**Background**

Workshops and building yards feed portable three-phase machines from wall outlets. If a plug is drawn under load, it arcs in the user's hand. We need an interlocked, switched industrial socket outlet: 32 A, 3P+N+E, 380 V, 50 Hz. We mould and assemble wiring accessories and expect to sell 30,000 a year.

**Goals**

- The contacts close only with a plug fully home, and the plug stays held until they are open.
- A welded contact must neither let the switch reach OFF nor free the plug.
- Contacts open and close at a speed that the hand does not set.
- Each open pole has at least 5.5 mm of contact gap in total.
- Switching takes no more than 2 N·m. ON and OFF are plain from the front.
- The outlet withstands 4 N·m on the switch against any stop, and a 150 N pull on a locked plug.
- The lid shuts by itself.

**Constraints**

- Plug to IEC 60309-2, 6 h: four 6 mm pins and one 8 mm earth pin on a 30.3 mm circle, with a shroud that enters 45 mm. The plug's key leaves a shoulder behind it that may be used to hold the plug.
- Flat wall mounting within 200 mm wide, 125 mm high and 145 mm deep, lid shut and without glands.
- No more than 1.1 kg, since one fitter holds it overhead.
- IP44, with no touchable metal that a fault could make live.
- One M32 cable entry at the top and one at the bottom. Supply terminals for 2.5 to 10 mm².
- Terminals rise no more than 50 K at 32 A.
- A 32 A fuse upstream protects it, at a prospective fault current of 10 kA.
- The fitter opens and wires it with a screwdriver; apart from the supply cable's own cores, no wire may tie the two halves together.
- Assembly is by hand at a bench, without soldering.

# The design

**Where the socket and the switch go**

The plug fixes most of the front. Its shroud needs a bore of about 65 mm, so the socket's collar comes to 71 mm across, with a hinge above it. A knob for a gloved hand wants about 50 mm. Stacked, collar and knob alone take 121 mm of the 125 mm allowed, before hinge and walls. A switch behind the socket fails on depth: the lid and socket take about 92 mm to the end of the earth contact, and the switch with its mechanism 61 mm more, which is 153 mm before the back wall. So they stand side by side, in a box of 180 × 110 mm.

I lean the socket down by 15°. Water then runs out of its mouth and the cable hangs more easily. The box is 85 mm deep, because the wires from switch to socket reach about 81 mm behind the cover's face and the floor is 2.5 mm thick.

A cast aluminium box would need earthing, and its shell of roughly 0.2 litre would add over 300 g to a 930 g outlet. That breaks the 1.1 kg limit. Base and cover are PC-ABS V0 with walls of 2.5 to 3 mm.

**One bolt that reads the plug and holds it**

A pilot contact and solenoid would need a control supply. A simple plunger that blocks the knob would prove that a plug is there, but would not hold it. I use the plunger and add a bolt that crosses the keyway.

Without a plug, a spring holds an acetal plunger forward in the keyway, across the bolt's path. The knob turns only a few degrees before the bolt meets it. The entering shroud pushes the plunger back; after 12 mm it is clear of the bolt, but by then the plug's key stands there. Only at full depth, with 27 mm of plunger travel, does the key lie behind the bolt.

The knob turns 60°. A crank pin at 20 mm radius moves a slide, and with it the bolt, by 2 × 20 × sin 30° = 20 mm. The radius matters on the way back to OFF, where the contacts stay closed down to 18° of knob. There the bolt still reaches nearly 5 mm into the keyway. A 10 mm crank would leave 2 mm.

For a pull, the bolt's worst place is near 25° of knob, just before it reaches the far wall. With 150 N at the middle of the keyway, 3.8 mm from the near wall, the moment is 570 N·mm. On a section of about 3.9 × 2.9 mm that gives 104 MPa, so the bolt is moulded in polyarylamide with 50% glass. At ON it lies in both keyway walls.

A hand forcing 4 N·m at either end puts 4,000 / 17.3 = 231 N on the slide. The ends of its slots stop on two posts of the cover. If one post took it all at 11.3 mm from its root, the 8.5 mm root would see 44 MPa. That is high for PC-ABS, so a web joins the two posts.

**Contacts that do not follow the hand**

Contacts coupled straight to the knob would hover and burn under a slow hand. Instead, a square steel shaft turns a sintered steel cam, whose two points press back two sprung rollers. The rollers ride in a rocker, which stays on its stop until the points pass under them. The springs then throw it 32° the other way. This happens at 50° of knob toward ON and at 18° toward OFF.

Each spring rises from 46 to 93 N over 6.7 mm. Two of them store 0.93 J over 50°, a mean of 1.1 N·m. With friction and the cam's shape I estimate a peak of 1.6 N·m.

A single break would need the whole gap in one lift and a flexible lead to the moving contact. A bridge with two breaks needs half the lift and no lead. Each break opens 3.2 mm, so a pole has 6.4 mm. One lifter carries three copper bridges. Each contact spring gives 19 N open and 15 N closed, and the lifter can travel 0.8 mm further as the silver-nickel tips wear. Two lobes on the cam follow the lifter up. If a contact has welded, they meet the lifter and stop the knob short of OFF, with the bolt still about 3 mm into the keyway.

**Carrying 32 A to the pins**

The narrowest copper strip is 5.8 × 2 mm, or 2.8 A/mm². Neutral and earth run through unswitched strips in the same case. All ten terminals are rising cages, 6 × 5 mm open. Five 6 mm² links with crimped ferrules run from the switch to the socket under screws, so nothing is soldered.

The sleeves are turned brass, nickel-plated. Their bores clear the pins by 0.2 mm; four slit fingers, closed by a stainless band, do the gripping. The earth sleeve stands 7.7 mm forward, so earth makes first and parts last.

**Keeping water out**

The cover's tongue presses a 2 mm EPDM cord to 1.6 mm in the base's groove, and the cover screws stand outside that line. The socket's flange has a gasket with the same squeeze, and O-rings seal the knob and the entry plugs. The bolt's guide leaves at most 0.4 mm of play a side, lies above the bottom of the keyway and passes a closed chamber on each side. The lid's skirt lands on the collar, pressed by a torsion spring.

**Moulds and the bench**

At 30,000 a year the plastic pieces are injection moulded. Base and cover draw along the box's depth with 1° of draft, with side cores for the entries and the drain knock-out. The socket body, in PA6 V0, draws along its own leaning axis, so the gasket recess in its flange has sides tapered by 16°. Strips and bridges are stamped; cages and cam are pressed and sintered. Screws, ferrules, O-rings and locknuts are bought.

Everything that works hangs on the cover. Sleeves, plunger and retainer go into the socket body, the links are clamped in the sleeves, and the lid is pinned on. The socket is screwed to the cover. Knob, crank, bolt, slide and shaft follow, then the switch, built up on its own plate. The links are clamped in their cages last. The fitter screws the bare base to the wall, wires the five supply terminals on the cover's back and closes four screws.

**Against the brief**

- **Size:** met, at 180 × 112 × 130 mm over the entry plugs and the shut lid.
- **Mass:** met, at 930 g.
- **Plug held, and no closing without one:** met for a plug by the geometry above. A tool pushed into the open keyway on purpose can still defeat it, and the contacts then close with no plug. That stays open: either a second plunger, at another place on the shroud, must block the slide too, or the buyer must rule that such tampering lies outside the brief. The buyer has yet to be asked.
- **Welded contact:** met by geometry; the lobes' strength is to be tested.
- **Speed of the contacts:** missed once the grease has dried out. I estimate that the springs give 1.6 times the torque needed to open at a friction of 0.1, but only 1.0 times at 0.2, so the grease is essential. The knob can also rest within about 1° of dead centre. Grease dries out over the years, so the lifter must ride the rocker's ramps on rollers instead of sliding on them. Still to be worked out are the rollers' size and axles, the shape of the ramps under them and the torque at 0.2; the rollers cost extra pieces and room in the rocker's well.
- **Gap:** 6.4 mm as drawn. I allow 0.3 mm of loss at each break as the plate gives and creeps, which would leave 5.8 mm. That margin is thin and rests on an estimate of creep, so it is to be tested.
- **Torque:** estimated at 1.6 N·m, to be tested.
- **ON and OFF plain:** a red flag at ON and a green one at OFF show behind a window in the knob. A colour-blind user may not tell them apart, so they must still get an I and an O, which the model lacks.
- **4 N·m and 150 N:** to be tested. A cover post may see 44 MPa from a forced knob, and without a plug the bolt pushes sideways on the plunger with about 220 N. At ON the bolt is held on both sides of the key, but the 104 MPa that it can see near 25° is close to the strength of damp PA6-GF30. If the bolt snaps there on the way back to OFF, the plug comes out under load. Its polyarylamide is about twice as strong when damp; it costs more, but the piece weighs only about a gram.
- **Lid:** the spring gives about 50 N·mm when shut, which is only 0.6 N at the tab. Met for a clean lid; dirt in the hinge is to be tested.
- **Plug, entries and terminals:** met by size. The socket is 46 mm deep for the 45 mm shroud, the entries are 32.3 mm wide for M32, and a 10 mm² core, about 4 mm across, enters a 6 × 5 mm cage. The firm sleeves make a plug stiff to draw, an estimated 65 to 130 N; the preload of their bands must be worked out again, to ease the pull without heating the pins.
- **Touchable metal:** met; the box is all plastic and no front screw reaches the wiring room.
- **IP44, 50 K and 10 kA:** to be tested. I expect about 6 W of heat, and arc gas leaks rearward into the box.
- **Screwdriver access, no wire but the supply between halves, no soldering:** met. The cover does hang on the supply cores while it is open.

**What is to be done next**

The model that follows doesn't have the lifter's rollers yet. All three of these steps hold up its release:

1. Pull a locked plug with 150 N at 25° of knob, with the bolt damp.
2. Draw the lifter with its rollers, and time the contacts with the grease washed out.
3. Ask the buyer whether the interlock must also withstand a tool in the keyway.

design.py (build123d, millimetres) builds the pieces and their assembly, and ends with product, the parts list, where each made piece names the folder of its shop programs. Its other words: bodies: what moves as one, the first standing still; joins: how the copies of a body hold; joints: a tree, each at 0 in the pose drawn; after: joints that move first; holds_by: the pair that keeps a setting, or hand, or load; stops: copies that meet at the end of a range; loops: pins that close a linkage; followers: pushed along until they touch; springs: their two ends; order: each copy with the way it comes from, and how far; show: about six seconds of the product at work; stands: false if it is held, hung or bolted down; mounted: what a wall, door or bench holds; along: threaded on before the wire is fixed; posed: set so for the photo, and falls to its stop; yearly: how many are made in a year; spec: the ratings, loads, sizes and flows of such a product; tools: tool points with their payload; harnesses: wires and cables with their ends, holds and runs, cut to length. Part 1 of 2:

FILE: design.py
"""Interlocked switched socket outlet, 32 A, 3P+N+E, 6 h, IP44."""
from math import cos, radians, sin, tan

from build123d import *


VOLTS, AMPS = 380, 32
DRAFT, FINE, WALL, PLAY = 1, 0.6, 2.5, 0.3
PILOT, CLEAR, BOSS = 2.9, 3.9, 7.5  # for 3.5 mm tapping screws
CUT = Mode.SUBTRACT

# Box: x to the right, y up, z out of the cover's face
BOX_W, BOX_H, BOX_R = 180, 110, 6
RIM_Z, BACK_Z = -30, -85
CORNERS = GridLocations(BOX_W - 2 * BOX_R, BOX_H - 2 * BOX_R, 2, 2)
RECESS_W, RECESS_H, RECESS_R, RECESS_DEPTH = 19.5, 11.5, 6.5, 3
SCREW_WELL, SCREW_SEAT_Z = 8.2, -8.5
SEAL_INSET, CORD, TONGUE_W, TONGUE_H, GROOVE_W, SQUEEZE = 2.3, 2, 1.4, 2, 2.5, 0.2
BASE_INSET, BASE_RIM, RIB_PITCH = 2.2, 6, 50
WALL_HOLES, WALL_HOLE, CUP_D, CUP_H = GridLocations(140, 70, 2, 2), 4.5, 10, 8
ENTRY_D, ENTRY_X, ENTRY_Z = 32.3, -50, -59  # gland hole M32, IEC 62444
CAP_NECK, CAP_PITCH, CAP_L, NUT_AF, NUT_T = 32, 1.5, 10.5, 41, 7
WEEP_D, WEEP_X, WEEP_Z, WEEP_SKIN = 5, -10, -26.5, 0.8  # drain knock-out, IEC 60309-1
LABEL_AT, LABEL_W, LABEL_H, FILM = (48.5, -39.5), 33.5, 15.5, 0.2

# Socket, IEC 60309-2 32 A 3P+N+E: z out of its mouth
SOCKET_X, SOCKET_Y, SOCKET_Z, TILT = -27.5, 2.5, 23, 15
COLLAR_R, BORE_R, CARRIER_D, DEPTH, SHROUD_L = 35.3, 32.65, 51.8, 46, 45
KEYWAY_W, KEYWAY_REACH = 7.6, 39.6
PIN_CIRCLE, PHASE_PIN, EARTH_PIN = 30.3, 6, 8
PIN_ANGLES = {"L1": 198, "L2": 126, "L3": 54, "N": 342, "PE": 270}
FUNNEL_D, FUNNEL_DEPTH = 14, 4
REAR = -DEPTH - WALL
FLANGE_W, FLANGE_H, FLANGE_R, FLANGE_T, FLANGE_Y = 80, 93, 7, 4, 5.3
FLANGE_HOLES = GridLocations(60, 68, 2, 2)
GASKET_T, GASKET_W = 2, 3.1
STUD_R, STUD_ANGLES, STUD_D, STUD_H = 29, (90, 174, 306), 6.2, 8  # retainer bosses
SLEEVE_END, TUBE_WALL, BARREL_WALL, BARREL_L, SLIT_W, SLIT_L = -69, 1, 2, 27, 0.8, 22
PHASE_SUNK, EARTH_SUNK, PIN_PLAY = 10.5, 2.8, 0.2
SCREW_ANGLES = {**PIN_ANGLES, "L2": 180, "PE": PIN_ANGLES["L1"]}  # outward, but clear of the top gland and the plunger
PIN_FLOOR = -SLEEVE_END - DEPTH - 0.5
WIRE_BORE, WIRE_DEPTH, WIRE_OFFSET, CLAMP_ZS, CLAMP_L, CORE_D = 4.5, 17, 1.5, (4.5, 13), 10, 3.5
BAND_W, BAND_BACK, BAND_SUNK, BAND_ARC, BAND_LEG = 6, 9, 0.2, 310, 0.6
BAND_T = {PHASE_PIN: 0.5, EARTH_PIN: 0.6}  # the earth sleeve has stiffer fingers
BAND_PRELOAD = 18  # degrees that it is wrapped further than it sits, to close the fingers on the pin
PLUNGER_Z, PLUNGER_Y, PLUNGER_LUG = -18, -30.6, 2
PLUNGER_TRAVEL, PLUGGED = DEPTH + PLUNGER_Z, SHROUD_L + PLUNGER_Z
PLUNGER_L = PLUNGER_Z - REAR + PLUNGER_LUG
POCKET = PLUNGER_LUG + PLUNGER_TRAVEL
LOCK_W, LOCK_REACH, LOCK_WALL = 37, 41, 1.8  # housing of the bolt

# Lid, shut on the socket
HINGE_Y, HINGE_Z, KNUCKLE_R, LID_OPEN, LID_STOP = 42, -14, 5, 150, 161.6
EAR_IN, EAR_OUT, ARM_HALF, ARM_WALL = 14.2, 17.4, 13.8, 5
LID_R, LID_UNDER, LID_T, CROWN, LIP_D, LIP_DROP, TAB_REACH = 36.8, 4.5, 2, 3, 61, 1.2, 45
LID_RIB_PITCH, CHEEK_Y, CATCH_L, SKIRT_T, MARK_R = 17, 32.5, 11, 2.9, 23
PIN_D, PIN_TIP_D, PIN_PRESS, LID_EYE = 5, 3, 0.08, 3.15  # the pin's thick end is knurled
COIL_R, COIL_WIRE, COIL_PITCH, COIL_TURNS, COIL_LEG, LID_PRELOAD = 3.2, 1, 1.05, 20, 11, 130

# Knob and interlock
KNOB_X, KNOB_D, KNOB_RIM_Z, GRIP_Z, PLINTH_D, PLINTH_H = 56.5, 52, 15, 27, 53, 1.5
THROW = 60  # from one index tick on the cover to the other
KNOB_Z, KNOB_FLOOR = PLINTH_H + PLAY, 3.3
WINDOW_R, WINDOW_D, TICK_R, DRAIN_R, DRAIN_ANGLE = 17.3, 8, 30.5, 21.2, -30
HUB_D, HUB_END, O_CORD, O_SEAT_Z = 18, -2.7, 2, 1.3
LEG_X, LEG_T, LEG_W, LEG_L, BARB, BARB_ROOM = 7, 1.5, 6, 8.6, 0.6, 0.2
CRANK_R, CRANK_PIN, CRANK_T, DOG_W = 20, 8, 4, 8
STROKE = 2 * CRANK_R * sin(radians(THROW / 2))
SLIDE_Z, SLIDE_T, SLIDE_W, SLIDE_Y, GUIDE_XS, GUIDE_D = -12, 3.5, 12.4, -33, (20, 50), 6
BOLT_TOP, BOLT_W, BOLT_T, BOLT_END, BOLT_LUG, BOLT_BACK, BOLT_LEAD = -22.2, 4, 2.5, 24, 3.5, 0.6, 0.6
BOLT_TIP = SOCKET_X + KEYWAY_W / 2 + BOLT_BACK
PLATE_X, PLATE_W, PLATE_H = 46, 79, 95
PLATE_HOLES = [Pos(x, s * y) for x, y in ((24, 43.5), (81, 32)) for s in (-1, 1)]
PLATE_Z = SLIDE_Z - SLIDE_T - PLAY
PAD_W, PAD_H, PAD_Y, PAD_T = 40, 30, -7, 1  # under the rocker's hub, clear of the slide

# Switch: z from the back of the inner plate toward the wall
# Toggle: the knob turns the cam, whose two points press back two sprung rollers that ride in the rocker. The rocker
# stays on its stop until the points pass under the rollers; the springs then throw it the other way, whatever the hand does.
SWING, CREST = 32, 50  # the rocker's throw; the knob's angle at dead centre toward ON (CREST - SWING toward OFF)
SHAFT, SHAFT_L, SHAFT_END, SHAFT_HOLE, CAM_HUB, CAM_HUB_END, CAM_T = 6, 20, 6.6, 6.1, 12, -2.5, 4.4
CAM_FLANK = ((15.1, 0), (14.6, 4), (10.3, 30), (8.2, 49), (9, 91), (11, 117), (15.1, 180))  # radius and angle, point to point
ROLLER_D, ROLLER_W, JOURNAL_D, ROLLER_L, ROLLER_Y = 6, 4.4, 2.2, 11, 11.38
PAWL_W, PAWL_H, PAWL_NOSE, PAWL_SEAT, PAWL_TAIL, CHANNEL_END = 12.4, 13, 2.8, 5.2, 18.5, 42
ROCKER_R, ROCKER_W, ROCKER_END, ROCKER_Z, ROCKER_FLOOR, ROCKER_H = 18.1, 16.6, 44.3, 1, 3.4, 16.5
GAP, WIPE, DWELL, LOBE_IN, LOBE_OUT = 3.2, 0.8, 1.5, 8, 10.5
POLE_PITCH, CASE_L, CASE_H, CASE_WALL, EARTH_X = 13, 56, 23, 2, -47
STRIP_T, STRIP_W, STRIP_Y, TONGUE, BRIDGE_L, WAIST = 2, 10, 5, 5.8, 22, 6.6
TIP_D, TIP_T, TIP_Y = 5, 1, 8
CAGE_W, CAGE_H, CAGE_L, CAGE_FLOOR, CAGE_ROOF, CAGE_Y = 10, 14, 8, 2.5, 4, 21.5
TUNNEL_W, CAGE_OPEN = 6, 5  # IEC 60309-1, 2.5 to 10 mm2
LIFTER_T, LIFTER_BAR, LIFTER_L, BARRIER_Y = 3, 6, 44, 14.5
POLES = (POLE_PITCH, 0, -POLE_PITCH)
WAYS = (*POLES, -2 * POLE_PITCH, EARTH_X)  # L1, L2, L3, and N and PE, which are not switched
SPINE_X = (WAYS[-2] + EARTH_X) / 2
CASE_SCREWS = [Pos(x, s * y) for x, y in ((22.5, 7), (SPINE_X, 14)) for s in (-1, 1)]
LIFT = GAP + WIPE
PAWL_Z = ROCKER_H - PAWL_H / 2
CAM_Z = PAWL_Z - CAM_T / 2
PAWL_TRAVEL = CAM_FLANK[0][0] + ROLLER_D / 2 - ROLLER_Y
WELL_H = ROCKER_H + LIFTER_BAR + 0.5
CASE_Z = WELL_H + CASE_WALL
STRIP_Z = CAGE_FLOOR + CAGE_OPEN
STRIP_TOP = STRIP_Z + STRIP_T
BRIDGE_Z = STRIP_TOP + 2 * TIP_T + GAP

# Coil springs: wire, outside, active coils, free length, fitted length
CONTACT_SPRING = (0.8, 6.6, 15, 32.5, 17)  # 15 N on a closed bridge
DETENT_SPRING = (1.4, 9.5, 9, 32, CHANNEL_END - ROLLER_Y - PAWL_SEAT)
PLUNGER_SPRING = (0.5, 4.6, 44, 68, PLUNGER_L + PLUNGER_TRAVEL - WALL)

# Frames
FACE = Pos(0, 0, BOX_H / 2 + 1.2) * Rot(90, 0, 0)  # the lower entry cap is the lowest point
MOUTH = Pos(SOCKET_X, SOCKET_Y, SOCKET_Z) * Rot(TILT, 0, 0)
FLANGE = Plane(MOUTH.inverse() * Pos(SOCKET_X, FLANGE_Y))
ENTRY_Y = BOX_H / 2 - BASE_INSET - (RIM_Z - ENTRY_Z) * tan(radians(DRAFT))
ENTRIES = [Pos(ENTRY_X, 0) * Rot(0, 0, a) * Pos(0, -ENTRY_Y, ENTRY_Z) * Rot(90 + DRAFT, 0, 0) for a in (0, 180)]


def level(z):
    return Plane.XY.offset(z)


def polar(r, angle):
    return r * cos(radians(angle)), r * sin(radians(angle))


def peg(d, start, end, draft=DRAFT, mode=Mode.ADD):
    """A round boss or hole along z at the current locations: d across at start, drafted toward end."""
    length = abs(end - start)
    root = Plane((0, 0, start), z_dir=(0, 0, end - start))
    tip = d / 2 - length * tan(radians(draft))
    add(Solid.make_cone(d / 2, tip, length, root) if draft else Solid.make_cylinder(d / 2, length, root), mode=mode)


def drafted(amount, draft=DRAFT, mode=Mode.ADD):
    """Extrudes the last sketch along z and drafts its sides."""
    pull = Axis((0, 0, 0), (0, 0, amount))
    solids = []
    for prism in extrude(amount=abs(amount), dir=pull.direction, mode=Mode.PRIVATE).solids():
        root, *sides, _ = prism.faces().sort_by(pull)
        solids.append(prism.draft(sides, Plane(root.center(), z_dir=pull.direction), draft))
    add(solids, mode=mode)


def edges_at(part, z):
    return [e for e in part.edges() if all(abs((e @ t).Z - z) < 0.001 for t in (0, 0.5, 1))]


def seal_line(inset):
    """The box's outline, led inside the corner screws"""
    notch = 3.6 + inset
    with BuildSketch() as line:
        Rectangle(BOX_W - 2 * inset, BOX_H - 2 * inset)
        with GridLocations(BOX_W, BOX_H, 2, 2):
            RectangleRounded(2 * (BOX_R + notch), 2 * (BOX_R + notch), notch, mode=CUT)
        fillet([v for v in line.vertices() if min(BOX_W / 2 - abs(v.X), BOX_H / 2 - abs(v.Y)) < inset + 0.1], 5.9 - inset)
    return line.sketch


def keyed(radius):
    """A circle with the keyway's bulge at 6 h."""
    width = KEYWAY_W + 2 * (radius - BORE_R)
    with BuildSketch() as outline:
        Circle(radius)
        SlotCenterPoint((0, -20), (0, KEYWAY_W / 2 - KEYWAY_REACH), width)
    return outline.sketch


def opening(grow=0):
    """The hole that passes the leaning socket, about the flange's middle"""
    with BuildSketch() as hole:
        with Locations((0, SOCKET_Y - FLANGE_Y + SOCKET_Z * tan(radians(TILT)))):
            SlotOverall(74.8 + 2 * grow, 70.2 + 2 * grow, rotation=90)
            with Locations((0, -36.5)):
                RectangleRounded(LOCK_W + 2 + 2 * grow, 16 + 2 * grow, 2 + grow)
    return hole.sketch


def tee(grow=0):
    """The plunger's section: a bar under the plug's shroud and a stem in the keyway."""
    with BuildSketch() as section:
        with Locations((0, 1.6)):
            Rectangle(13 + 2 * grow, 4.4 + 2 * grow)
        SlotCenterPoint((0, -2.5), (0, -5), 6.4 + 2 * grow)
    return section.sketch


def lock_outline(grow=0):
    """The bolt's housing, on both sides of the keyway"""
    with BuildSketch() as outline, Locations((0, 8 - LOCK_REACH)):
        RectangleRounded(LOCK_W + 2 * grow, 16 + 2 * grow, 2.5 + grow)
    return outline.sketch


def well(grow=0):
    """The room that the rocker sweeps; its straight sides are the rocker's stops"""
    with BuildSketch() as room:
        for angle in (-SWING / 2, 0, SWING / 2):
            Rectangle(ROCKER_W + 2 * grow, 3 * ROCKER_END, rotation=angle)
        Circle(ROCKER_END + 0.8 + grow, mode=Mode.INTERSECT)
        fillet(room.vertices().filter_by(lambda v: abs(v.Y) > ROCKER_R), 4 + grow)
        Circle(ROCKER_R + 0.4 + grow)
    return room.sketch


def case_outline():
    with BuildSketch() as outline:
        with Locations(((WAYS[0] + EARTH_X) / 2, 0)):
            RectangleRounded(WAYS[0] - EARTH_X + POLE_PITCH + 2.6, CASE_L, 2)
        with Locations(*CASE_SCREWS):
            Circle(BOSS / 2)
    return outline.sketch


def make_base():
    floor = BACK_Z + WALL
    with BuildPart() as base:
        with BuildSketch(level(RIM_Z)):
            add(seal_line(BASE_INSET))
        drafted(BACK_Z - RIM_Z)
        fillet(edges_at(base, BACK_Z), 2)
        with BuildSketch(level(RIM_Z)):  # rim
            add(seal_line(0.1))
        drafted(-BASE_RIM)
        with BuildSketch(level(RIM_Z)):  # corner ears
            RectangleRounded(BOX_W, BOX_H, BOX_R)
        extrude(amount=-3)
        with Locations(*CORNERS):
            peg(8.2, RIM_Z, RIM_Z - 14)
            peg(PILOT, RIM_Z, RIM_Z - 12, FINE, CUT)
        with BuildSketch(level(RIM_Z)):
            add(seal_line(BASE_INSET + WALL))
        drafted(floor - RIM_Z, mode=CUT)
        with BuildSketch(level(RIM_Z)):  # gasket groove
            add(seal_line(SEAL_INSET - GROOVE_W / 2))
            add(seal_line(SEAL_INSET + GROOVE_W / 2), mode=CUT)
            with GridLocations(RIB_PITCH, BOX_H - 2 * SEAL_INSET, 3, 2), GridLocations(0, 2 * CORD - 0.2, 1, 2):  # pips pinch the cord
                Circle(CORD / 2, mode=CUT)
            with GridLocations(BOX_W - 2 * SEAL_INSET, RIB_PITCH, 2, 2), GridLocations(2 * CORD - 0.2, 0, 2, 1):
                Circle(CORD / 2, mode=CUT)
        drafted(-TONGUE_H - CORD * (1 - SQUEEZE), FINE, CUT)
        with Locations(*WALL_HOLES):  # cups, capped over the fitter's wall screws
            peg(CUP_D + 3.6, floor, floor + CUP_H)
            peg(CUP_D, floor + CUP_H, floor + 1, FINE, CUT)
            peg(WALL_HOLE, floor + 1, BACK_Z, 0, CUT)
        with Locations(*[entry.position for entry in ENTRIES]):
            Cylinder(ENTRY_D / 2, 3 * WALL, rotation=(90, 0, 0), mode=CUT)
    return base.part


def make_cover_gasket():
    path = seal_line(SEAL_INSET).wire()
    with BuildPart() as gasket:
        with BuildSketch(Plane(path @ 0, x_dir=(0, 0, 1), z_dir=path % 0)):
            Circle(CORD / 2)
        sweep(path=path)
    return gasket.part


def make_entry_cap():  # M32 x 1.5; its rim lands on the wall and sets the O-ring's squeeze
    r, under = CAP_NECK / 2, CORD * (1 - SQUEEZE)
    with BuildPart() as cap:
        with BuildSketch(Plane.XZ):
            Polygon((0, under), (r - 2.8, under), (r - 2.6, -CAP_L), (r - 0.9, -CAP_L), (r, 0.9 - CAP_L), (r, under), (r + 2.5, under),
                    (r + 2.6, 0), (r + 4, 0), (r + 3.9, under + 1.2), (r + 3, under + 2), (0, under + 2), align=None)
        revolve()
        with BuildSketch(level(under)):  # slot for a screwdriver, and the boss behind it
            SlotOverall(18, 5.6)
        drafted(-3)
        with BuildSketch(level(under + 2)):
            Rectangle(13, 2)
        drafted(-3, mode=CUT)
    return cap.part


def make_locknut():  # it stays for the fitter's gland
    with BuildPart() as nut:
        with BuildSketch():
            RegularPolygon(NUT_AF / 2, 6, major_radius=False)
            Circle(CAP_NECK / 2, mode=CUT)
        extrude(amount=NUT_T)
    return nut.part


def make_screw_cap():  # seals and insulates a wall screw
    with BuildPart() as cap:
        peg(CUP_D + 3, 0, 1.5)
        peg(CUP_D + 0.3, 0, -3.5, FINE)
        chamfer(edges_at(cap, -3.5), 0.6)
        peg(CUP_D - 3.4, -3.5, -0.5, mode=CUT)
        with BuildSketch(level(1.5)):  # pull tab
            SlotOverall(CUP_D, 2.5)
        drafted(10)
    return cap.part


def weep(reach=WALL):
    """The drain knock-out in the cover's bottom wall, which is the box's lowest place"""
    with BuildPart() as hollow, Locations(Pos(WEEP_X, SEAL_INSET + TONGUE_W / 2 - BOX_H / 2, WEEP_Z) * Rot(90, 0, 0)):
        peg(WEEP_D, WEEP_SKIN, WEEP_SKIN + reach, -DRAFT)
    return hollow.part


def make_cover():
    with BuildPart() as cover:
        with BuildSketch(level(RIM_Z)):
            RectangleRounded(BOX_W, BOX_H, BOX_R)
        drafted(-RIM_Z)
        with BuildSketch(), GridLocations(BOX_W, BOX_H, 2, 2):
            RectangleRounded(2 * RECESS_W, 2 * RECESS_H, RECESS_R)
        extrude(amount=-RECESS_DEPTH, mode=CUT)
        fillet(edges_at(cover, 0), 1.2)
        with BuildSketch(Plane.YZ):  # bevels along the top and the bottom
            Polygon((BOX_H / 2 - 4.7, 1), (BOX_H / 2, -RECESS_DEPTH), (BOX_H / 2, 1), align=None)
            mirror(about=Plane.YZ)
        extrude(amount=BOX_W / 2, both=True, mode=CUT)
        with BuildSketch(level(RIM_Z)):  # sealing tongue
            add(seal_line(SEAL_INSET - TONGUE_W / 2))
        extrude(amount=-TONGUE_H)
        with BuildPart(mode=CUT):  # the room inside
            with BuildSketch(level(RIM_Z - TONGUE_H)):
                add(seal_line(SEAL_INSET + TONGUE_W / 2))
            drafted(TONGUE_H - RIM_Z - WALL, FINE)
            with BuildSketch(level(-WALL)), GridLocations(BOX_W, BOX_H, 2, 2):
                RectangleRounded(2 * (RECESS_W + WALL), 2 * (RECESS_H + WALL), RECESS_R + WALL)
            extrude(amount=-RECESS_DEPTH, mode=CUT)
        with Locations(*CORNERS):
            peg(SCREW_WELL, -RECESS_DEPTH, SCREW_SEAT_Z, mode=CUT)
            peg(SCREW_WELL, RIM_Z, SCREW_SEAT_Z - 3, mode=CUT)
            peg(CLEAR, 0, RIM_Z, 0, CUT)
        with Locations((SOCKET_X, FLANGE_Y)), Locations(*FLANGE_HOLES):  # closed bosses
            peg(10.4, -WALL, SLIDE_Z + PLAY)
            peg(4.1, 0, -10.6, FINE, CUT)
        with BuildSketch(), Locations((SOCKET_X, FLANGE_Y)):
            add(opening())
        extrude(amount=-WALL, mode=CUT)
        with Locations((KNOB_X, 0)):  # collar under the knob, its bearing and O-ring seat
            peg(PLINTH_D, 0, PLINTH_H)
            peg(PLINTH_D - 2 * WALL, -WALL, PLINTH_H - WALL, mode=CUT)
            peg(HUB_D + 5.8, -WALL, O_SEAT_Z + 2.2)
            peg(HUB_D + 0.2, O_SEAT_Z, -WALL, FINE, CUT)
            peg(HUB_D - 0.1 + 2 * O_CORD * (1 - SQUEEZE), O_SEAT_Z, O_SEAT_Z + 3, 0, CUT)
            with PolarLocations(WINDOW_R, 2, 180 - THROW, 2 * THROW):  # the flags lie sunk, clear of the knob
                peg(WINDOW_D + 2.4, PLINTH_H, PLINTH_H - PLAY, 0, CUT)
        with BuildSketch(Plane((KNOB_X, 0, 0))):  # OFF and ON ticks and the arrow between them
            SlotArc(Edge.make_circle(TICK_R + 0.5, start_angle=186 - THROW, end_angle=174), 1)
            with PolarLocations(TICK_R, 2, 180 - THROW, 2 * THROW):
                Rectangle(5, 1)
            for tip, heel in ((178.5, 172), (181.5 - THROW, 188 - THROW)):
                with PolarLocations(TICK_R + 0.5, 1, (tip + heel) / 2):
                    Trapezoid(3, 3.5, 72, rotation=0 if tip > heel else 180)
        extrude(amount=0.6)
        with BuildSketch(), Locations(LABEL_AT):
            RectangleRounded(LABEL_W + 1, LABEL_H + 1, 1.5)
        extrude(amount=-FILM, mode=CUT)
        with BuildSketch(level(-WALL)), GridLocations(RIB_PITCH, BOX_H - 8, 3, 2):  # wall ribs
            Rectangle(1.6, 4)
        drafted(-11)
        with BuildSketch(level(-WALL)), Locations((sum(GUIDE_XS) / 2, SLIDE_Y)):  # web that braces the slide posts
            Rectangle(GUIDE_XS[1] - GUIDE_XS[0], 1.5)
        drafted(SLIDE_Z + WALL + 0.5, FINE)
        with Locations(*[(x, SLIDE_Y) for x in GUIDE_XS]):  # slide posts
            peg(GUIDE_D + 2.5, -WALL, SLIDE_Z + 0.1)
            peg(GUIDE_D, SLIDE_Z + 0.1, PLATE_Z, FINE)
            peg(3, PLATE_Z, -WALL, FINE, CUT)
        with Locations(*PLATE_HOLES):  # plate posts
            peg(BOSS, -WALL, PLATE_Z)
            peg(PILOT, PLATE_Z, -3.5, FINE, CUT)
        add(weep(), mode=CUT)
    return cover.part


def make_label():
    with BuildPart() as label:
        with BuildSketch():
            RectangleRounded(LABEL_W, LABEL_H, 1)
        extrude(amount=FILM)
    return label.part


def make_flag():  # seen through the knob's window
    with BuildPart() as flag:
        peg(WINDOW_D + 2, 0, FILM, 0)
    return flag.part


def bolt_section():
    """Its front lies along the cover, its back square to the plug"""
    with BuildSketch() as section, Locations((BOLT_TOP, SLIDE_Z)):
        Polygon((0, 0), (-BOLT_W, 0), (0.05 - BOLT_W, -BOLT_T - BOLT_W * tan(radians(TILT))), (-0.05, -BOLT_T), align=None)
    return section.sketch


def bolt_way(reach=LOCK_W):
    """The bolt's close guide across the keyway, above its gutter, so that water runs on out of the mouth"""
    with BuildPart() as guide:
        with BuildSketch(Plane.YZ.offset(SOCKET_X - 13.5)):
            offset(bolt_section(), 0.1, kind=Kind.INTERSECTION)
        extrude(amount=reach)
        draft(guide.faces().sort_by(Axis.X)[1:-1], Plane.YZ.offset(SOCKET_X - 13.5), -0.5)
    return MOUTH.inverse() * guide.part


def make_socket_body():
    phases = [polar(PIN_CIRCLE / 2, a) for net, a in PIN_ANGLES.items() if net != "PE"]
    earth = polar(PIN_CIRCLE / 2, PIN_ANGLES["PE"])
    hinge = FLANGE.to_local_coords(Vector(0, HINGE_Y, HINGE_Z))
    ear_r, recess = FLANGE_H / 2 - hinge.Y, GASKET_T * (1 - SQUEEZE)
    with BuildPart() as body:
        with BuildSketch(level(-33)):  # collar
            add(keyed(COLLAR_R + 33 * tan(radians(1.5))))
        drafted(33, 1.5)
        split(bisect_by=FLANGE.offset(2))
        with BuildPart() as flange:
            with BuildSketch(FLANGE):
                RectangleRounded(FLANGE_W, FLANGE_H, FLANGE_R)
            extrude(amount=FLANGE_T)
            fillet(flange.faces().sort_by(Axis((0, 0, 0), FLANGE.z_dir))[-1].edges(), 1.4)
            with BuildSketch(FLANGE):  # gasket recess
                RectangleRounded(FLANGE_W - 2.4, FLANGE_H - 2.4, FLANGE_R - 1.2)
            extrude(amount=recess, taper=TILT + DRAFT, mode=CUT)
            with BuildSketch(FLANGE.offset(recess)):  # pads through which the screws clamp
                with Locations(*FLANGE_HOLES.local_locations):
                    Circle(6.5)
                add(opening(GASKET_W + 1.4), mode=CUT)
            extrude(amount=-recess, taper=TILT + DRAFT)
        front = body.faces().filter_by(lambda f: FLANGE.offset(FLANGE_T).contains(f.center(), 0.001)).sort_by(SortBy.AREA)[-1]
        fillet(front.inner_wires()[0].edges(), 1)
        with BuildPart():  # barrel behind the flange
            with BuildSketch(level(-8)):
                add(keyed(COLLAR_R - 0.2))
                add(lock_outline())
            drafted(REAR + 8, FINE)
            split(bisect_by=FLANGE.offset(2), keep=Keep.BOTTOM)
        with BuildPart(mode=CUT):  # a chamber on each side of the keyway, shut by the retainer
            with BuildSketch(level(REAR)):
                add(lock_outline(-LOCK_WALL))
                add(keyed(COLLAR_R - 0.6), mode=CUT)
            drafted(-REAR - 8, FINE)
            split(bisect_by=FLANGE.offset(1), keep=Keep.BOTTOM)
        with BuildPart():  # hinge ears
            with BuildSketch(Plane(FLANGE.origin, FLANGE.y_dir, FLANGE.x_dir)) as ear:
                Polygon((26, 3), (FLANGE_H / 2, 2), (FLANGE_H / 2, hinge.Z + 4), (26, hinge.Z + 10), align=None)
                fillet(ear.vertices().group_by(Axis.X)[-1].sort_by(Axis.Y)[-1], ear_r)
            extrude(amount=20, both=True)
            for half, draft, mode in ((EAR_OUT - 0.1, -FINE, Mode.INTERSECT), (EAR_IN + 0.1, FINE, CUT)):
                with BuildSketch():
                    Rectangle(2 * half, 120)
                drafted(-36, draft, mode)
        with BuildPart():  # ledge for the lid spring's leg
            with BuildSketch(level(-33)), Locations((EAR_IN - 0.5, HINGE_Y - COIL_R - COIL_WIRE / 2 + 0.1)):
                Rectangle(3, 1.8, align=(Align.CENTER, Align.MAX))
            drafted(11, FINE)
            split(bisect_by=FLANGE.offset(2))
        with BuildSketch():
            add(keyed(BORE_R))
        drafted(-DEPTH, FINE, CUT)
        with Locations((0, KEYWAY_W / 2 - KEYWAY_REACH)):  # lead-in for the plug's key
            peg(KEYWAY_W + 1.6, 0, -1.2, 45, CUT)
        with BuildPart() as carrier:
            peg(CARRIER_D, 0, -DEPTH, -FINE)
            with Locations(*phases):
                peg(FUNNEL_D, 0, -FUNNEL_DEPTH, 3, CUT)
            with Locations(earth):
                peg(11.4, 0, -1.2, 40, CUT)
            fillet(edges_at(carrier, 0), 0.6)
        with BuildPart(mode=CUT):  # a cell for each sleeve
            peg(CARRIER_D - 3.4, REAR, -WALL, FINE)
            peg(12.8, 0, REAR, FINE, CUT)
            with BuildSketch(), PolarLocations(PIN_CIRCLE / 2, 5, 90):
                Rectangle(22, 2.3)
            drafted(REAR, FINE, CUT)
            with Locations(*phases):
                peg(FUNNEL_D + 4.8, 0, -FUNNEL_DEPTH - 1.5, mode=CUT)
            with BuildSketch(), Locations(*[Rot(Z=a) * Pos(CARRIER_D / 2) for net, a in PIN_ANGLES.items() if net != "PE"]):
                Rectangle(10, FUNNEL_D)  # each funnel meets the wall squarely: no feather edge in the core
            drafted(-FUNNEL_DEPTH - 1.5, FINE, CUT)
        peg(9, REAR, -WALL, FINE, CUT)
        for places, pin in ((phases, PHASE_PIN), ([earth], EARTH_PIN)):
            seat = SLEEVE_END + sleeve_length(pin) + PLAY
            with Locations(*places):
                peg(pin + 5.6, -1 - (FUNNEL_DEPTH if pin == PHASE_PIN else 0), seat - 2.5)
                peg(pin + 3.2, seat - 2.5, seat, 8, CUT)
                peg(pin + 1.1, seat, 0, FINE, CUT)
        with Locations(*[polar(STUD_R, a) for a in STUD_ANGLES]):
            peg(STUD_D, REAR, REAR - STUD_H)
            peg(2.4, REAR - STUD_H, REAR + 0.5, FINE, CUT)
        with BuildSketch(level(REAR)), Locations((0, PLUNGER_Y)):
            add(tee(0.2))
        extrude(amount=WALL, mode=CUT)
        add(bolt_way(), mode=CUT)
        with Locations(*[FLANGE.from_local_coords(h.position + (0, 0, FLANGE_T / 2)) for h in FLANGE_HOLES]):
            peg(6.1, -3, 3, 0, CUT)
        for d, reach in ((PIN_D, 20), (PIN_TIP_D, -20)):
            with BuildSketch(Plane.YZ), Locations((HINGE_Y, HINGE_Z)):
                Circle((d - PIN_PRESS) / 2)
            extrude(amount=reach, mode=CUT)
    return body.part


def make_flange_gasket():  # self-adhesive
    with BuildPart() as gasket:
        with BuildSketch():
            add(opening(GASKET_W))
            add(opening(), mode=CUT)
        extrude(amount=GASKET_T)
    return gasket.part


def spring_pocket(reach=ARM_HALF + 1):
    """The hollow of the lid's arm, open to the right: a bore round the coil, a slit for its leg and a coring"""
    bore = 2 * COIL_R + COIL_WIRE + PLAY
    with BuildPart() as pocket:
        for y, z, width, length in ((0, 0, bore, bore + 0.05), (0.1 - COIL_R, 5.5, COIL_WIRE + 0.4, 12), (0, 11.5, bore, 12.6)):
            with BuildSketch(Plane.YZ.offset(ARM_WALL - ARM_HALF)), Locations((HINGE_Y + y, HINGE_Z + z)):
                SlotOverall(length, width, rotation=90)
            extrude(amount=reach + ARM_HALF - ARM_WALL, taper=-FINE)
    return pocket.part


def make_lid():
    under = level(LID_UNDER)
    back, arm = HINGE_Y + KNUCKLE_R + 0.3, LID_UNDER - HINGE_Z
    with BuildPart() as lid:
        with BuildSketch(under) as top:
            with BuildLine():  # thumb tab
                Polyline((13.5, 2 - TAB_REACH), (17, -30), (-17, -30), (-13.5, 2 - TAB_REACH))
                ThreePointArc((-13.5, 2 - TAB_REACH), (0, -TAB_REACH), (13.5, 2 - TAB_REACH))
            make_face()
            Circle(LID_R)
            Rectangle(2 * ARM_HALF, back, align=(Align.CENTER, Align.MIN))
            fillet(top.vertices().filter_by(lambda v: v.Y < HINGE_Y), 1.5)
        extrude(amount=LID_T)
        fillet(edges_at(lid, LID_UNDER + LID_T), 1.2)
        with BuildPart():  # skirt, which lands on the collar all round
            with BuildSketch(under):
                add(keyed(LID_R - 0.1))
                Rectangle(LID_RIB_PITCH + 1, LID_R + 0.6, align=(Align.CENTER, Align.MIN))
            drafted(-LID_UNDER, 4)
            with BuildSketch():
                add(keyed(LID_R - SKIRT_T))
            drafted(LID_UNDER, mode=CUT)
        peg(LIP_D + 1, LID_UNDER + LID_T, LID_UNDER + LID_T + CROWN, 10)  # crown
        fillet(edges_at(lid, LID_UNDER + LID_T + CROWN), 2)
        with BuildPart():  # ribs over the neck take a push against the open stop
            with BuildSketch(under.offset(LID_T)), GridLocations(7, 0, 4, 1):
                Rectangle(2, back, align=(Align.CENTER, Align.MIN))
            drafted(6, FINE)
            with BuildSketch(Plane.YZ), Locations((0, LID_UNDER + LID_T)):
                Polygon((17, 0), (back - 1.5, 0), (HINGE_Y - 2, 5), (26, 5), align=None)
            extrude(amount=ARM_HALF, both=True, mode=Mode.INTERSECT)
        peg(LIP_D, LID_UNDER, -LIP_DROP)  # lip
        peg(LIP_D - 3.6, -LIP_DROP, LID_UNDER + CROWN, mode=CUT)
        with BuildSketch(under.offset(CROWN)), GridLocations(LID_RIB_PITCH, 0, 2, 1):  # ribs
            Rectangle(1.4, LIP_D - 5)
        extrude(amount=-2)
        with BuildSketch(level(1)), Locations((0, LID_R)):
            Rectangle(1.6, 2)
        drafted(-3)
        with PolarLocations(MARK_R, 4, 45):  # ejector pads
            peg(4, LID_UNDER + CROWN, LID_UNDER + CROWN - 0.2)
        with BuildSketch(under), Locations((0, CHEEK_Y)), GridLocations(2 * ARM_HALF - 2.4, 0, 2, 1):  # cheeks
            Rectangle(2.2, 10)
        drafted(-LID_UNDER)
        with BuildSketch(), Locations((0, LID_R - 0.8)), GridLocations(2 * ARM_HALF - 2.8, 0, 2, 1):  # they run on along the arm
            Rectangle(1.6, 2.8)
        drafted(-4)
        with BuildSketch(under), Locations((0, 1.6 - LIP_D / 2)):  # catch for the plug's lug
            Circle(3.2)
            Rectangle(8, 4, align=(Align.CENTER, Align.MIN), mode=CUT)
        drafted(-CATCH_L)
        with BuildSketch(under), Locations((0, -LIP_D / 2 - 2.5)):  # its rib
            Rectangle(1.2, 4)
        drafted(-LID_UNDER)
        with Locations((0, -LID_R)):  # pip over the keyway
            peg(2.4, LID_UNDER, LID_UNDER - 1)
        with BuildPart():  # hinge arm
            with BuildSketch(Plane.YZ), Locations((HINGE_Y, HINGE_Z)):
                Circle(KNUCKLE_R)
                Polygon((-KNUCKLE_R, 0), (KNUCKLE_R, 0), (back - HINGE_Y, arm), (HINGE_Y - back, arm), align=None)
            extrude(amount=ARM_HALF, both=True)
            with BuildSketch(Plane.XZ):  # drafted sides, and the gap in which the spring shows
                Polygon((ARM_HALF, LID_UNDER), (-ARM_HALF, LID_UNDER), (0.3 - ARM_HALF, -20), (ARM_HALF - 2.8, -20),
                        (ARM_HALF - 2.6, HINGE_Z / 2), (ARM_HALF - 0.15, HINGE_Z / 2), align=None)
            extrude(amount=-50, mode=Mode.INTERSECT)
        add(spring_pocket(), mode=CUT)
        with BuildSketch(Plane.YZ), Locations((HINGE_Y, HINGE_Z)):
            Circle(LID_EYE / 2)
        extrude(amount=-20, mode=CUT)
    return lid.part


def pin_profile():
    """Radius and place along the hinge pin; its shoulder keeps the lid to the left"""
    r, tip, step = PIN_D / 2, PIN_TIP_D / 2, ARM_WALL - ARM_HALF + 0.1
    return [(0, -EAR_OUT), (tip - 0.3, -EAR_OUT), (tip, 0.6 - EAR_OUT), (tip, step), (r, step + 0.5),
            (r, EAR_OUT - 0.3), (r - 0.3, EAR_OUT), (0, EAR_OUT)]


def make_hinge_pin():
    with BuildPart() as pin:
        with BuildSketch(Plane.XZ):
            Polygon(*pin_profile(), align=None)
        revolve()
    return pin.part


def make_lid_spring():
    length = (COIL_TURNS + LID_OPEN / 360) * COIL_PITCH
    with BuildPart() as spring:
        peg(2 * COIL_R + COIL_WIRE, -COIL_WIRE / 4, length + COIL_WIRE / 4, 0)
        peg(2 * COIL_R - COIL_WIRE, -COIL_WIRE, length + COIL_WIRE, 0, CUT)
        for end in (Pos(COIL_R, 0, 0) * Rot(90, 0, 0), Rot(0, 0, LID_OPEN) * Pos(COIL_R, 0, length) * Rot(-90, 0, 0)):
            with Locations(end):
                peg(COIL_WIRE - 0.02, 0, COIL_LEG, 0)
    return spring.part


def sleeve_length(pin):
    """The earth sleeve stands forward, so that it mates first and parts last."""
    return -SLEEVE_END - (PHASE_SUNK if pin == PHASE_PIN else EARTH_SUNK)


def make_sleeve(pin):
    """The bore clears the pin; only the fingers grip it, closed by the band"""
    mouth, r = sleeve_length(pin), (pin + PIN_PLAY) / 2
    groove, tube, barrel = mouth - BAND_BACK - 0.1, pin / 2 + TUBE_WALL, pin / 2 + BARREL_WALL
    with BuildPart() as sleeve:
        with BuildSketch(Plane.XZ):
            Polygon((0, 0), (barrel, 0), (barrel, BARREL_L - 1), (tube, BARREL_L), (tube, mouth), (r + 0.5, mouth),
                    (r, mouth - 0.5), (r, PIN_FLOOR), (0, PIN_FLOOR - r * tan(radians(20))), align=None)
            with Locations((tube - BAND_SUNK, groove)):
                Rectangle(1, BAND_W + 0.2, align=Align.MIN, mode=CUT)
        revolve()
        with BuildSketch(level(mouth)):
            for angle in (0, 90):
                Rectangle(3 * tube, SLIT_W, rotation=angle)
        extrude(amount=-SLIT_L, mode=CUT)
        with Locations((-WIRE_OFFSET, 0)):
            peg(WIRE_BORE, 0, WIRE_DEPTH, 0, CUT)
        with BuildSketch(Plane.YZ.offset(-WIRE_OFFSET)), Locations(*[(0, z) for z in CLAMP_ZS]):
            Circle(2)  # M4
        extrude(amount=10, mode=CUT)
    return sleeve.part


def band_radius(pin):
    return pin / 2 + TUBE_WALL - BAND_SUNK - 0.02


def make_band(pin):
    with BuildPart() as band:
        with BuildSketch(Plane.XZ), Locations((band_radius(pin), 0)):
            Rectangle(BAND_T[pin], BAND_W, align=Align.MIN)
        revolve(revolution_arc=BAND_ARC)
        extrude(band.faces().sort_by(SortBy.AREA)[:2], amount=BAND_LEG)
    return band.part


def sleeve_place(net):
    return Pos(polar(PIN_CIRCLE / 2, PIN_ANGLES[net])) * Rot(0, 0, SCREW_ANGLES[net])


def make_retainer():
    seat, pocket_y = SLEEVE_END - REAR, PLUNGER_Y - 2.2
    with BuildPart() as retainer:
        with BuildSketch():
            Circle(COLLAR_R - 0.7)
            add(lock_outline(-0.4))
        drafted(-WALL)
        with BuildSketch(), Locations(sleeve_place("L2") * Pos(8.5, -5.7)):  # barrier toward the top gland
            Rectangle(15, 1.9)
        drafted(seat - 2, FINE)
        with BuildSketch(), Locations((0, pocket_y + 9.3)):  # web from the earth's tower to the pocket
            Rectangle(7, 4)
        drafted(seat, FINE)
        with BuildSketch(), Locations((0, pocket_y)):
            RectangleRounded(21, 16.8, 2.5)
        drafted(-POCKET - 2, FINE)
        with BuildSketch(), Locations((0, pocket_y)):  # plunger pocket
            RectangleRounded(17.4, 13.2, 0.8)
        drafted(-POCKET, FINE, CUT)
        with Locations((0, PLUNGER_Y)):  # spring guide
            peg(3.3, -POCKET, -1, FINE)
        for net in PIN_ANGLES:  # terminal towers
            barrel = (EARTH_PIN if net == "PE" else PHASE_PIN) + 2 * BARREL_WALL
            with Locations(sleeve_place(net)):
                peg(barrel + 4, 0, seat - 2, FINE)
                peg(barrel + 0.8, 0, seat, FINE, CUT)
                peg(barrel + 2.6, 0, -1.8, 30, CUT)
                with Locations((-WIRE_OFFSET, 0)):
                    peg(6.4, seat, seat - 2, 0, CUT)
            with BuildSketch(level(seat - 2)), Locations(sleeve_place(net)):
                Rectangle(9, 4.8, align=(Align.MIN, Align.CENTER))
            drafted(CLAMP_ZS[1] + 5, FINE, CUT)
        with Locations(*[polar(STUD_R, a) for a in STUD_ANGLES]):
            peg(STUD_D + 4, 0, -STUD_H - 2)
            peg(STUD_D + PLAY, 0, -STUD_H, mode=CUT)
            peg(3.2, 0, -STUD_H - 2, 0, CUT)
    return retainer.part


def make_plunger():
    with BuildPart() as plunger:
        with BuildSketch():
            add(tee())
        drafted(PLUNGER_L, FINE)
        with BuildSketch(), Locations((0, 1.4)):  # stop lugs
            Rectangle(16.2, 3.6)
        extrude(amount=PLUNGER_LUG)
        with BuildSketch():  # spring bore and coring; the web between them takes the bolt's thrust
            Circle(2.7)
            with Locations((0, -5.3)):
                Circle(1.6)
        drafted(PLUNGER_L - WALL, FINE, CUT)
    return plunger.part


def diamond(width, end, length):
    with BuildSketch() as grip:
        Polygon((width / 2, 0), (end / 2, length / 2), (-end / 2, length / 2),
                (-width / 2, 0), (-end / 2, -length / 2), (end / 2, -length / 2), align=None)
        fillet(grip.vertices().filter_by(lambda v: abs(v.Y) > 1), end * 0.4)
    return grip.sketch


def dogs(grow=0):
    """Two sectors of the knob's hub, which turn the crank"""
    with BuildSketch() as sectors:
        Circle(HUB_D / 2 - 0.1 + grow)
        Circle(LEG_X - LEG_T / 2 + 0.1 - grow, mode=CUT)
        Rectangle(DOG_W + 2 * grow, 2 * HUB_D, mode=Mode.INTERSECT)
    return sectors.sketch


def make_knob():
    floor, boss, tip = KNOB_Z + KNOB_FLOOR, KNOB_Z + 5, HUB_END - LEG_L - BARB_ROOM
    with BuildPart() as knob:
        peg(KNOB_D, KNOB_Z, KNOB_RIM_Z, 1.5)
        peg(KNOB_D - 6.4, KNOB_RIM_Z, floor, FINE, CUT)
        peg(26.5, floor, boss)
        fillet(edges_at(knob, KNOB_RIM_Z) + edges_at(knob, boss), 0.6)
        with BuildPart() as grip:
            with BuildSketch(level(floor)):
                add(diamond(13, 6.4, 46.5))
            drafted(GRIP_Z - floor)
            fillet(edges_at(grip, GRIP_Z), 1)
        peg(HUB_D + 6.4, KNOB_Z, KNOB_Z + 2, mode=CUT)
        peg(HUB_D, KNOB_Z + 2, HUB_END, FINE)  # hub
        peg(2 * LEG_X - LEG_T, HUB_END, boss - WALL, mode=CUT)
        with BuildSketch(level(KNOB_Z)):  # hollow grip
            add(diamond(8.6, 2.8, 43))
            with GridLocations(0, 14, 1, 2):
                Rectangle(10, 4.6, mode=CUT)
        drafted(GRIP_Z - WALL - KNOB_Z, FINE, CUT)
        with BuildSketch(level(HUB_END)):
            add(dogs())
        drafted(PLAY - CRANK_T, FINE)
        with BuildSketch(level(HUB_END)), GridLocations(2 * LEG_X, 0, 2, 1):  # snap legs that hold the crank
            Rectangle(LEG_T, LEG_W)
        drafted(tip - HUB_END - 2.5, FINE)
        with BuildSketch(Plane.XZ):
            heel = LEG_X + LEG_T / 2 + BARB
            Polygon((LEG_X, tip), (LEG_X, tip - 2.5), (heel - 0.8, tip - 2.5), (heel, tip - 0.6), (heel, tip), align=None)
            mirror(about=Plane.YZ)
        extrude(amount=LEG_W / 2 - 0.3, both=True)
        with Locations((-WINDOW_R, 0)):
            peg(WINDOW_D, floor, KNOB_Z, mode=CUT)
        with Locations(Rot(0, 0, DRAIN_ANGLE) * Pos(DRAIN_R, 0, floor)):  # framed drain
            Box(4.4, 5.6, 2)
            Box(2.2, 3.4, 8, mode=CUT)
    return knob.part


def make_o_ring(bore, cord):
    with BuildPart() as ring:
        Torus((bore + cord) / 2, cord / 2)
    return ring.part


def dog_slots():
    with BuildPart() as slots:
        with BuildSketch():
            add(dogs(0.1))
        drafted(-CRANK_T, FINE)
    return slots.part


def make_crank():
    angle, end = THROW / 2 - 90, SLIDE_Z - SLIDE_T + 0.2 - HUB_END
    with BuildPart() as crank:
        with BuildSketch():
            Circle(13.5)
            with PolarLocations(CRANK_R / 2, 1, angle):
                SlotCenterToCenter(CRANK_R, 12.5)
                Trapezoid(25, CRANK_R, 72, rotation=-90)
        drafted(-CRANK_T, FINE)
        with BuildSketch():
            RectangleRounded(20, 11, 3)
        drafted(-LEG_L)
        with Locations(polar(CRANK_R, angle)):
            peg(CRANK_PIN + 0.2, 0, end, FINE)
            peg(3.6, end, -2, mode=CUT)
        with BuildSketch(), GridLocations(2 * LEG_X - BARB - 0.2, 0, 2, 1):
            Rectangle(LEG_T + BARB + 0.4, LEG_W + 2 * PLAY)
        drafted(-LEG_L, FINE, CUT)
        with BuildSketch(level(-LEG_L)):
            Rectangle(SHAFT + 0.25, SHAFT + 0.25)
        drafted(LEG_L - 1.6, FINE, CUT)
        add(dog_slots(), mode=CUT)
    return crank.part


def make_slide():
    yoke, hook = KNOB_X + STROKE / 2, BOLT_END - 2 * BOLT_LUG
    high, low, edge = -CRANK_R * cos(radians(THROW / 2)), -CRANK_R, SLIDE_Y - SLIDE_W / 2
    with BuildPart() as slide:
        with BuildSketch():
            SlotCenterPoint(((sum(GUIDE_XS) + STROKE) / 2, SLIDE_Y), (GUIDE_XS[0], SLIDE_Y), SLIDE_W)
            Polygon((BOLT_END + 0.1, edge), (yoke + 9, edge), (yoke + 9, high + 4), (yoke + 5, high + 8), (yoke - 5, high + 8),
                    (yoke - 12, BOLT_TOP + 3), (BOLT_END + 3, BOLT_TOP + 6.5), (hook + 2, BOLT_TOP + 6.5), (hook, BOLT_TOP + 4.5),
                    (hook, BOLT_TOP + 0.6), (BOLT_END + 0.1, BOLT_TOP + 0.6), align=None)
            with Locations((BOLT_END - BOLT_LUG / 2, BOLT_TOP)):  # a shoulder pushes the bolt, a hook draws it by its lug
                Rectangle(BOLT_LUG + 0.2, 2 * BOLT_LUG + 1, mode=CUT)
            SlotCenterPoint((yoke, (high + low) / 2), (yoke, high + PLAY), CRANK_PIN + PLAY, mode=CUT)
            with Locations(*[(x + STROKE / 2, SLIDE_Y) for x in GUIDE_XS]):  # their ends stop the knob
                SlotOverall(STROKE + GUIDE_D, GUIDE_D + PLAY, mode=CUT)
        drafted(-SLIDE_T, FINE)
    return slide.part


def make_bolt():  # it fills its guide at every point of its stroke
    with BuildPart() as bolt:
        with BuildSketch(Plane.YZ.offset(BOLT_TIP)):
            add(bolt_section())
        extrude(amount=BOLT_END - BOLT_TIP)
        chamfer(bolt.edges().group_by(Axis.X)[0], BOLT_LEAD)
        with BuildSketch(level(SLIDE_Z)), Locations((BOLT_END, BOLT_TOP + BOLT_LUG)):
            Rectangle(BOLT_LUG, BOLT_LUG + 1, align=Align.MAX)
        extrude(amount=-BOLT_T)
    return bolt.part


def make_shaft():
    with BuildPart() as shaft:
        Box(SHAFT, SHAFT, SHAFT_L)
    return shaft.part


def make_inner_plate():
    lean = WELL_H * tan(radians(FINE))
    with BuildPart() as plate:
        with BuildSketch(Plane((-KNOB_X, 0, 0))):
            with Locations((PLATE_X, 0)):
                RectangleRounded(PLATE_W, PLATE_H, 20)
            with Locations(*PLATE_HOLES):
                Circle(CLEAR / 2, mode=CUT)
            with Locations((SOCKET_X, -13)):
                Circle(COLLAR_R + 4, mode=CUT)
        extrude(amount=-WALL)
        with BuildSketch(level(-WALL)), Locations((0, PAD_Y)):  # pad that takes the contact springs' thrust
            RectangleRounded(PAD_W, PAD_H, 8)
        drafted(-PAD_T)
        peg(CAM_HUB + 0.2, 0, -WALL, 0, CUT)
        peg(CAM_HUB + 0.2, -WALL, -WALL - PAD_T, -DRAFT, CUT)
        with BuildSketch():  # wall of the rocker's well
            add(well(1.9))
            Rectangle(LIFTER_L + 4.6, LIFTER_T + 4.8)
            with Locations((ROCKER_R + 2.5, 0)):  # web to the screw bosses
                Rectangle(3, 11)
        drafted(WELL_H, FINE)
        with BuildSketch():  # rib under the neutral and earth terminals, and webs that tie its bosses to the well
            with Locations((SPINE_X, 0)):
                Rectangle(2, CASE_L - 4)
            with Locations(*CASE_SCREWS[2:]):
                Rectangle(-SPINE_X - ROCKER_W / 2, 2, align=(Align.MIN, Align.CENTER))
        drafted(WELL_H, FINE)
        with Locations(*CASE_SCREWS):
            peg(BOSS + 0.2, 0, WELL_H, FINE)
            peg(PILOT, WELL_H, -WALL, FINE, CUT)
        with BuildSketch(level(WELL_H)):  # the well, and two slots that keep the lifter upright
            add(well(lean))
            Rectangle(LIFTER_L + 0.7, LIFTER_T + 0.5)
        drafted(-WELL_H, FINE, CUT)
    return plate.part


def ramps(inner, outer, base, stations):
    """Two opposite face cams about z, from a base level to the height at each angle"""
    with BuildPart() as pair:
        for side in (0, 180):
            for angle, z in stations:
                lean = 0.1 * abs(z - base)
                with BuildSketch(Plane.XZ.rotated((0, 0, side + angle))):
                    Polygon((inner, base), (outer, base), (outer - lean, z), (inner + lean, z), align=None)
            loft(ruled=True)
    return pair.part


def cam_outline():
    """Steep behind each point, to open the contacts against their springs; gentle before it, to close them"""
    with BuildSketch() as outline:
        with BuildLine():
            for side in (90, 270):
                points = [polar(r, side + SWING / 2 - CREST + angle) for r, angle in CAM_FLANK]
                arc = ThreePointArc(*points[:3])
                for point in points[3:]:
                    arc = TangentArc(arc @ 1, point, tangent=arc % 1)
        make_face()
        fillet(outline.vertices().sort_by_distance((0, 0))[-2:], 0.8)
    return outline.sketch


def shaft_hole():  # square, with relieved corners
    with BuildSketch() as hole:
        Rectangle(SHAFT_HOLE, SHAFT_HOLE)
        with GridLocations(SHAFT - 0.5, SHAFT - 0.5, 2, 2):
            Circle(0.5)
    return hole.sketch


def make_cam():
    top = CAM_Z + CAM_T
    with BuildPart() as cam:
        with BuildSketch(level(CAM_Z)):
            add(cam_outline())
        extrude(amount=CAM_T)
        peg(CAM_HUB, CAM_Z, CAM_HUB_END, 0)
        with BuildSketch(level(CAM_HUB_END)):
            add(shaft_hole())
        extrude(amount=SHAFT_END - CAM_HUB_END, mode=CUT)
        # Past dead centre these lobes follow the lifter up: with a welded contact the knob can't reach OFF or free the plug
        add(ramps(LOBE_IN, LOBE_OUT, top - 1, ((-11.5, top - 0.1), (4, ROCKER_H - 0.2), (14, ROCKER_H - 0.2), (18, top - 0.1))))
    return cam.part


def make_rocker():
    foot, cradle = SWING / 2 - DWELL, ROLLER_Y + PAWL_TRAVEL + PAWL_TAIL + 0.8
    with BuildPart() as rocker:
        with BuildSketch(level(ROCKER_Z)):
            Circle(ROCKER_R)
            RectangleRounded(ROCKER_W, 2 * ROCKER_END, 4.5)
        drafted(ROCKER_H - ROCKER_Z, FINE)
        with BuildSketch(level(ROCKER_FLOOR)):  # room for the cam, channels for the pawls, seats for their springs
            Circle(ROCKER_R - WALL)
            Rectangle(PAWL_W + 0.2, 2 * cradle)
            Rectangle(DETENT_SPRING[1] + 0.2, 2 * CHANNEL_END - 0.1)
        drafted(ROCKER_H - ROCKER_FLOOR, -FINE, CUT)
        with BuildSketch(level(ROCKER_FLOOR)), GridLocations(PAWL_W + 3.6, 0, 2, 1):  # ties under the cam take the springs' thrust
            Rectangle(3, 2 * ROCKER_R - 6.5)
        drafted(CAM_Z - PLAY - ROCKER_FLOOR, FINE)
        peg(CAM_HUB + 4, ROCKER_Z, CAM_Z)
        peg(CAM_HUB + 4, ROCKER_Z, 0)  # it stands on its hub, so that the arms stay clear of the plate as they bow
        peg(CAM_HUB + 0.2, 0, CAM_Z, -FINE, CUT)
        stations = ((-foot, ROCKER_H), (foot, ROCKER_H - LIFT), (foot + 8, ROCKER_H - LIFT), (foot + 14, ROCKER_H))
        add(ramps(ROCKER_R - 4, ROCKER_R + 2, ROCKER_H + 1, stations), mode=CUT)  # they let the lifter down at ON
    return rocker.part


def roller_profile():
    """Radius and place along the roller"""
    r, journal, side, end = ROLLER_D / 2, JOURNAL_D / 2, ROLLER_W / 2, ROLLER_L / 2
    half = [(r, side - 0.3), (r - 0.3, side), (journal + 0.2, side), (journal, side + 0.2), (journal, end), (0, end)]
    return [(x, -z) for x, z in reversed(half)] + half


def make_roller():
    with BuildPart() as roller:
        with BuildSketch(Plane.XZ):
            Polygon(*roller_profile(), align=None)
        revolve()
    return roller.part

def pawl_fork():
    """The room for the roller, the cam's rim and the roller's journals"""
    with BuildPart() as room:
        with BuildSketch(level(-PAWL_NOSE)):
            Rectangle(PAWL_W + 0.4, ROLLER_W + 0.7)
        drafted(PAWL_NOSE + ROLLER_D / 2 + PLAY, FINE)
        with BuildSketch(Plane.XZ):
            SlotCenterPoint((0, -PAWL_NOSE), (0, -0.05), JOURNAL_D + 0.1)
        extrude(amount=PAWL_H / 2 + 0.1, both=True)
    return room.part


def make_pawl():  # a fork for the roller, and a cup for the spring that is also its long guide
    with BuildPart() as pawl:
        with BuildSketch(level(-PAWL_NOSE)):
            RectangleRounded(PAWL_W, PAWL_H, 1.5)
        drafted(PAWL_NOSE + PAWL_TAIL, FINE)
        add(pawl_fork(), mode=CUT)
        peg(DETENT_SPRING[1] + 0.2, PAWL_SEAT, PAWL_TAIL, -FINE, CUT)
    return pawl.part


def make_lifter():
    seat = CASE_Z + BRIDGE_Z - ROCKER_H
    standing = (Align.CENTER, Align.MIN)
    with BuildPart() as lifter:
        with BuildSketch():
            Rectangle(LIFTER_L, LIFTER_BAR, align=standing)
            with GridLocations(POLE_PITCH, 0, 3, 1):  # a fork for each bridge
                Rectangle(STRIP_W, seat + 4.5, align=standing)
                with Locations((0, seat)):
                    Rectangle(WAIST + 0.4, 5, align=standing, mode=CUT)
        extrude(amount=LIFTER_T / 2, both=True)
        fillet(lifter.edges().filter_by(Axis.X).group_by(Axis.Y)[0], 1.4)
        chamfer(lifter.edges().filter_by(Axis.X).group_by(Axis.Y)[-1], 0.9)  # leads into the case
    return lifter.part


def make_switch_case():
    ways, channel, seat = [(x, 0) for x in WAYS], POLE_PITCH - CASE_WALL, CAGE_Y - CAGE_L / 2 - 1.3
    with BuildPart() as case:
        with BuildSketch(level(-CASE_WALL)):
            add(case_outline())
        drafted(CASE_H + CASE_WALL, FINE)
        with BuildSketch():  # roof of the rocker's well
            add(well(1.7))
        extrude(amount=-CASE_WALL)
        with BuildSketch(level(-CASE_WALL)):  # ribs that centre the case in the well and keep rocker and pawls down
            Circle(26)
            Circle(24, mode=CUT)
            add(well(), mode=Mode.INTERSECT)
        drafted(ROCKER_H + PLAY - WELL_H)
        with BuildSketch(level(CASE_H)):  # channels, and the coring between neutral and earth
            with Locations(*ways):
                Rectangle(channel, CASE_L - 2 * CASE_WALL)
            with Locations((SPINE_X, 0)):
                Rectangle(5.6, CASE_L - 2 * CASE_WALL)
            with Locations(*CASE_SCREWS):
                Circle(BOSS / 2, mode=CUT)
        drafted(-CASE_H, FINE, CUT)
        with BuildSketch(level(CASE_H)), Locations(*ways), GridLocations(0, CASE_L, 1, 2):  # wire mouths
            Rectangle(7, 6)
        drafted(CAGE_FLOOR - 0.5 - CASE_H, FINE, CUT)
        with BuildSketch(), Locations(*ways), Locations(*[(0, y) for y in (-seat, -TIP_Y, TIP_Y, seat)]):  # seats of the strips
            Rectangle(channel + 1, 2)
        drafted(STRIP_Z, FINE)
        with BuildSketch(), GridLocations(0, STRIP_Y + 1.3, 1, 2):  # guides of the lifter
            Rectangle(3 * POLE_PITCH, 3.4)
        drafted(STRIP_TOP, FINE)
        with BuildSketch(level(STRIP_TOP)), GridLocations(POLE_PITCH, 0, 3, 1):
            Rectangle(STRIP_W + 0.6, LIFTER_T + 0.7)
        drafted(-STRIP_TOP - CASE_WALL, FINE, CUT)
        with Locations(*CASE_SCREWS):
            peg(CLEAR + 0.4, CASE_H, -CASE_WALL, FINE, CUT)
    return case.part
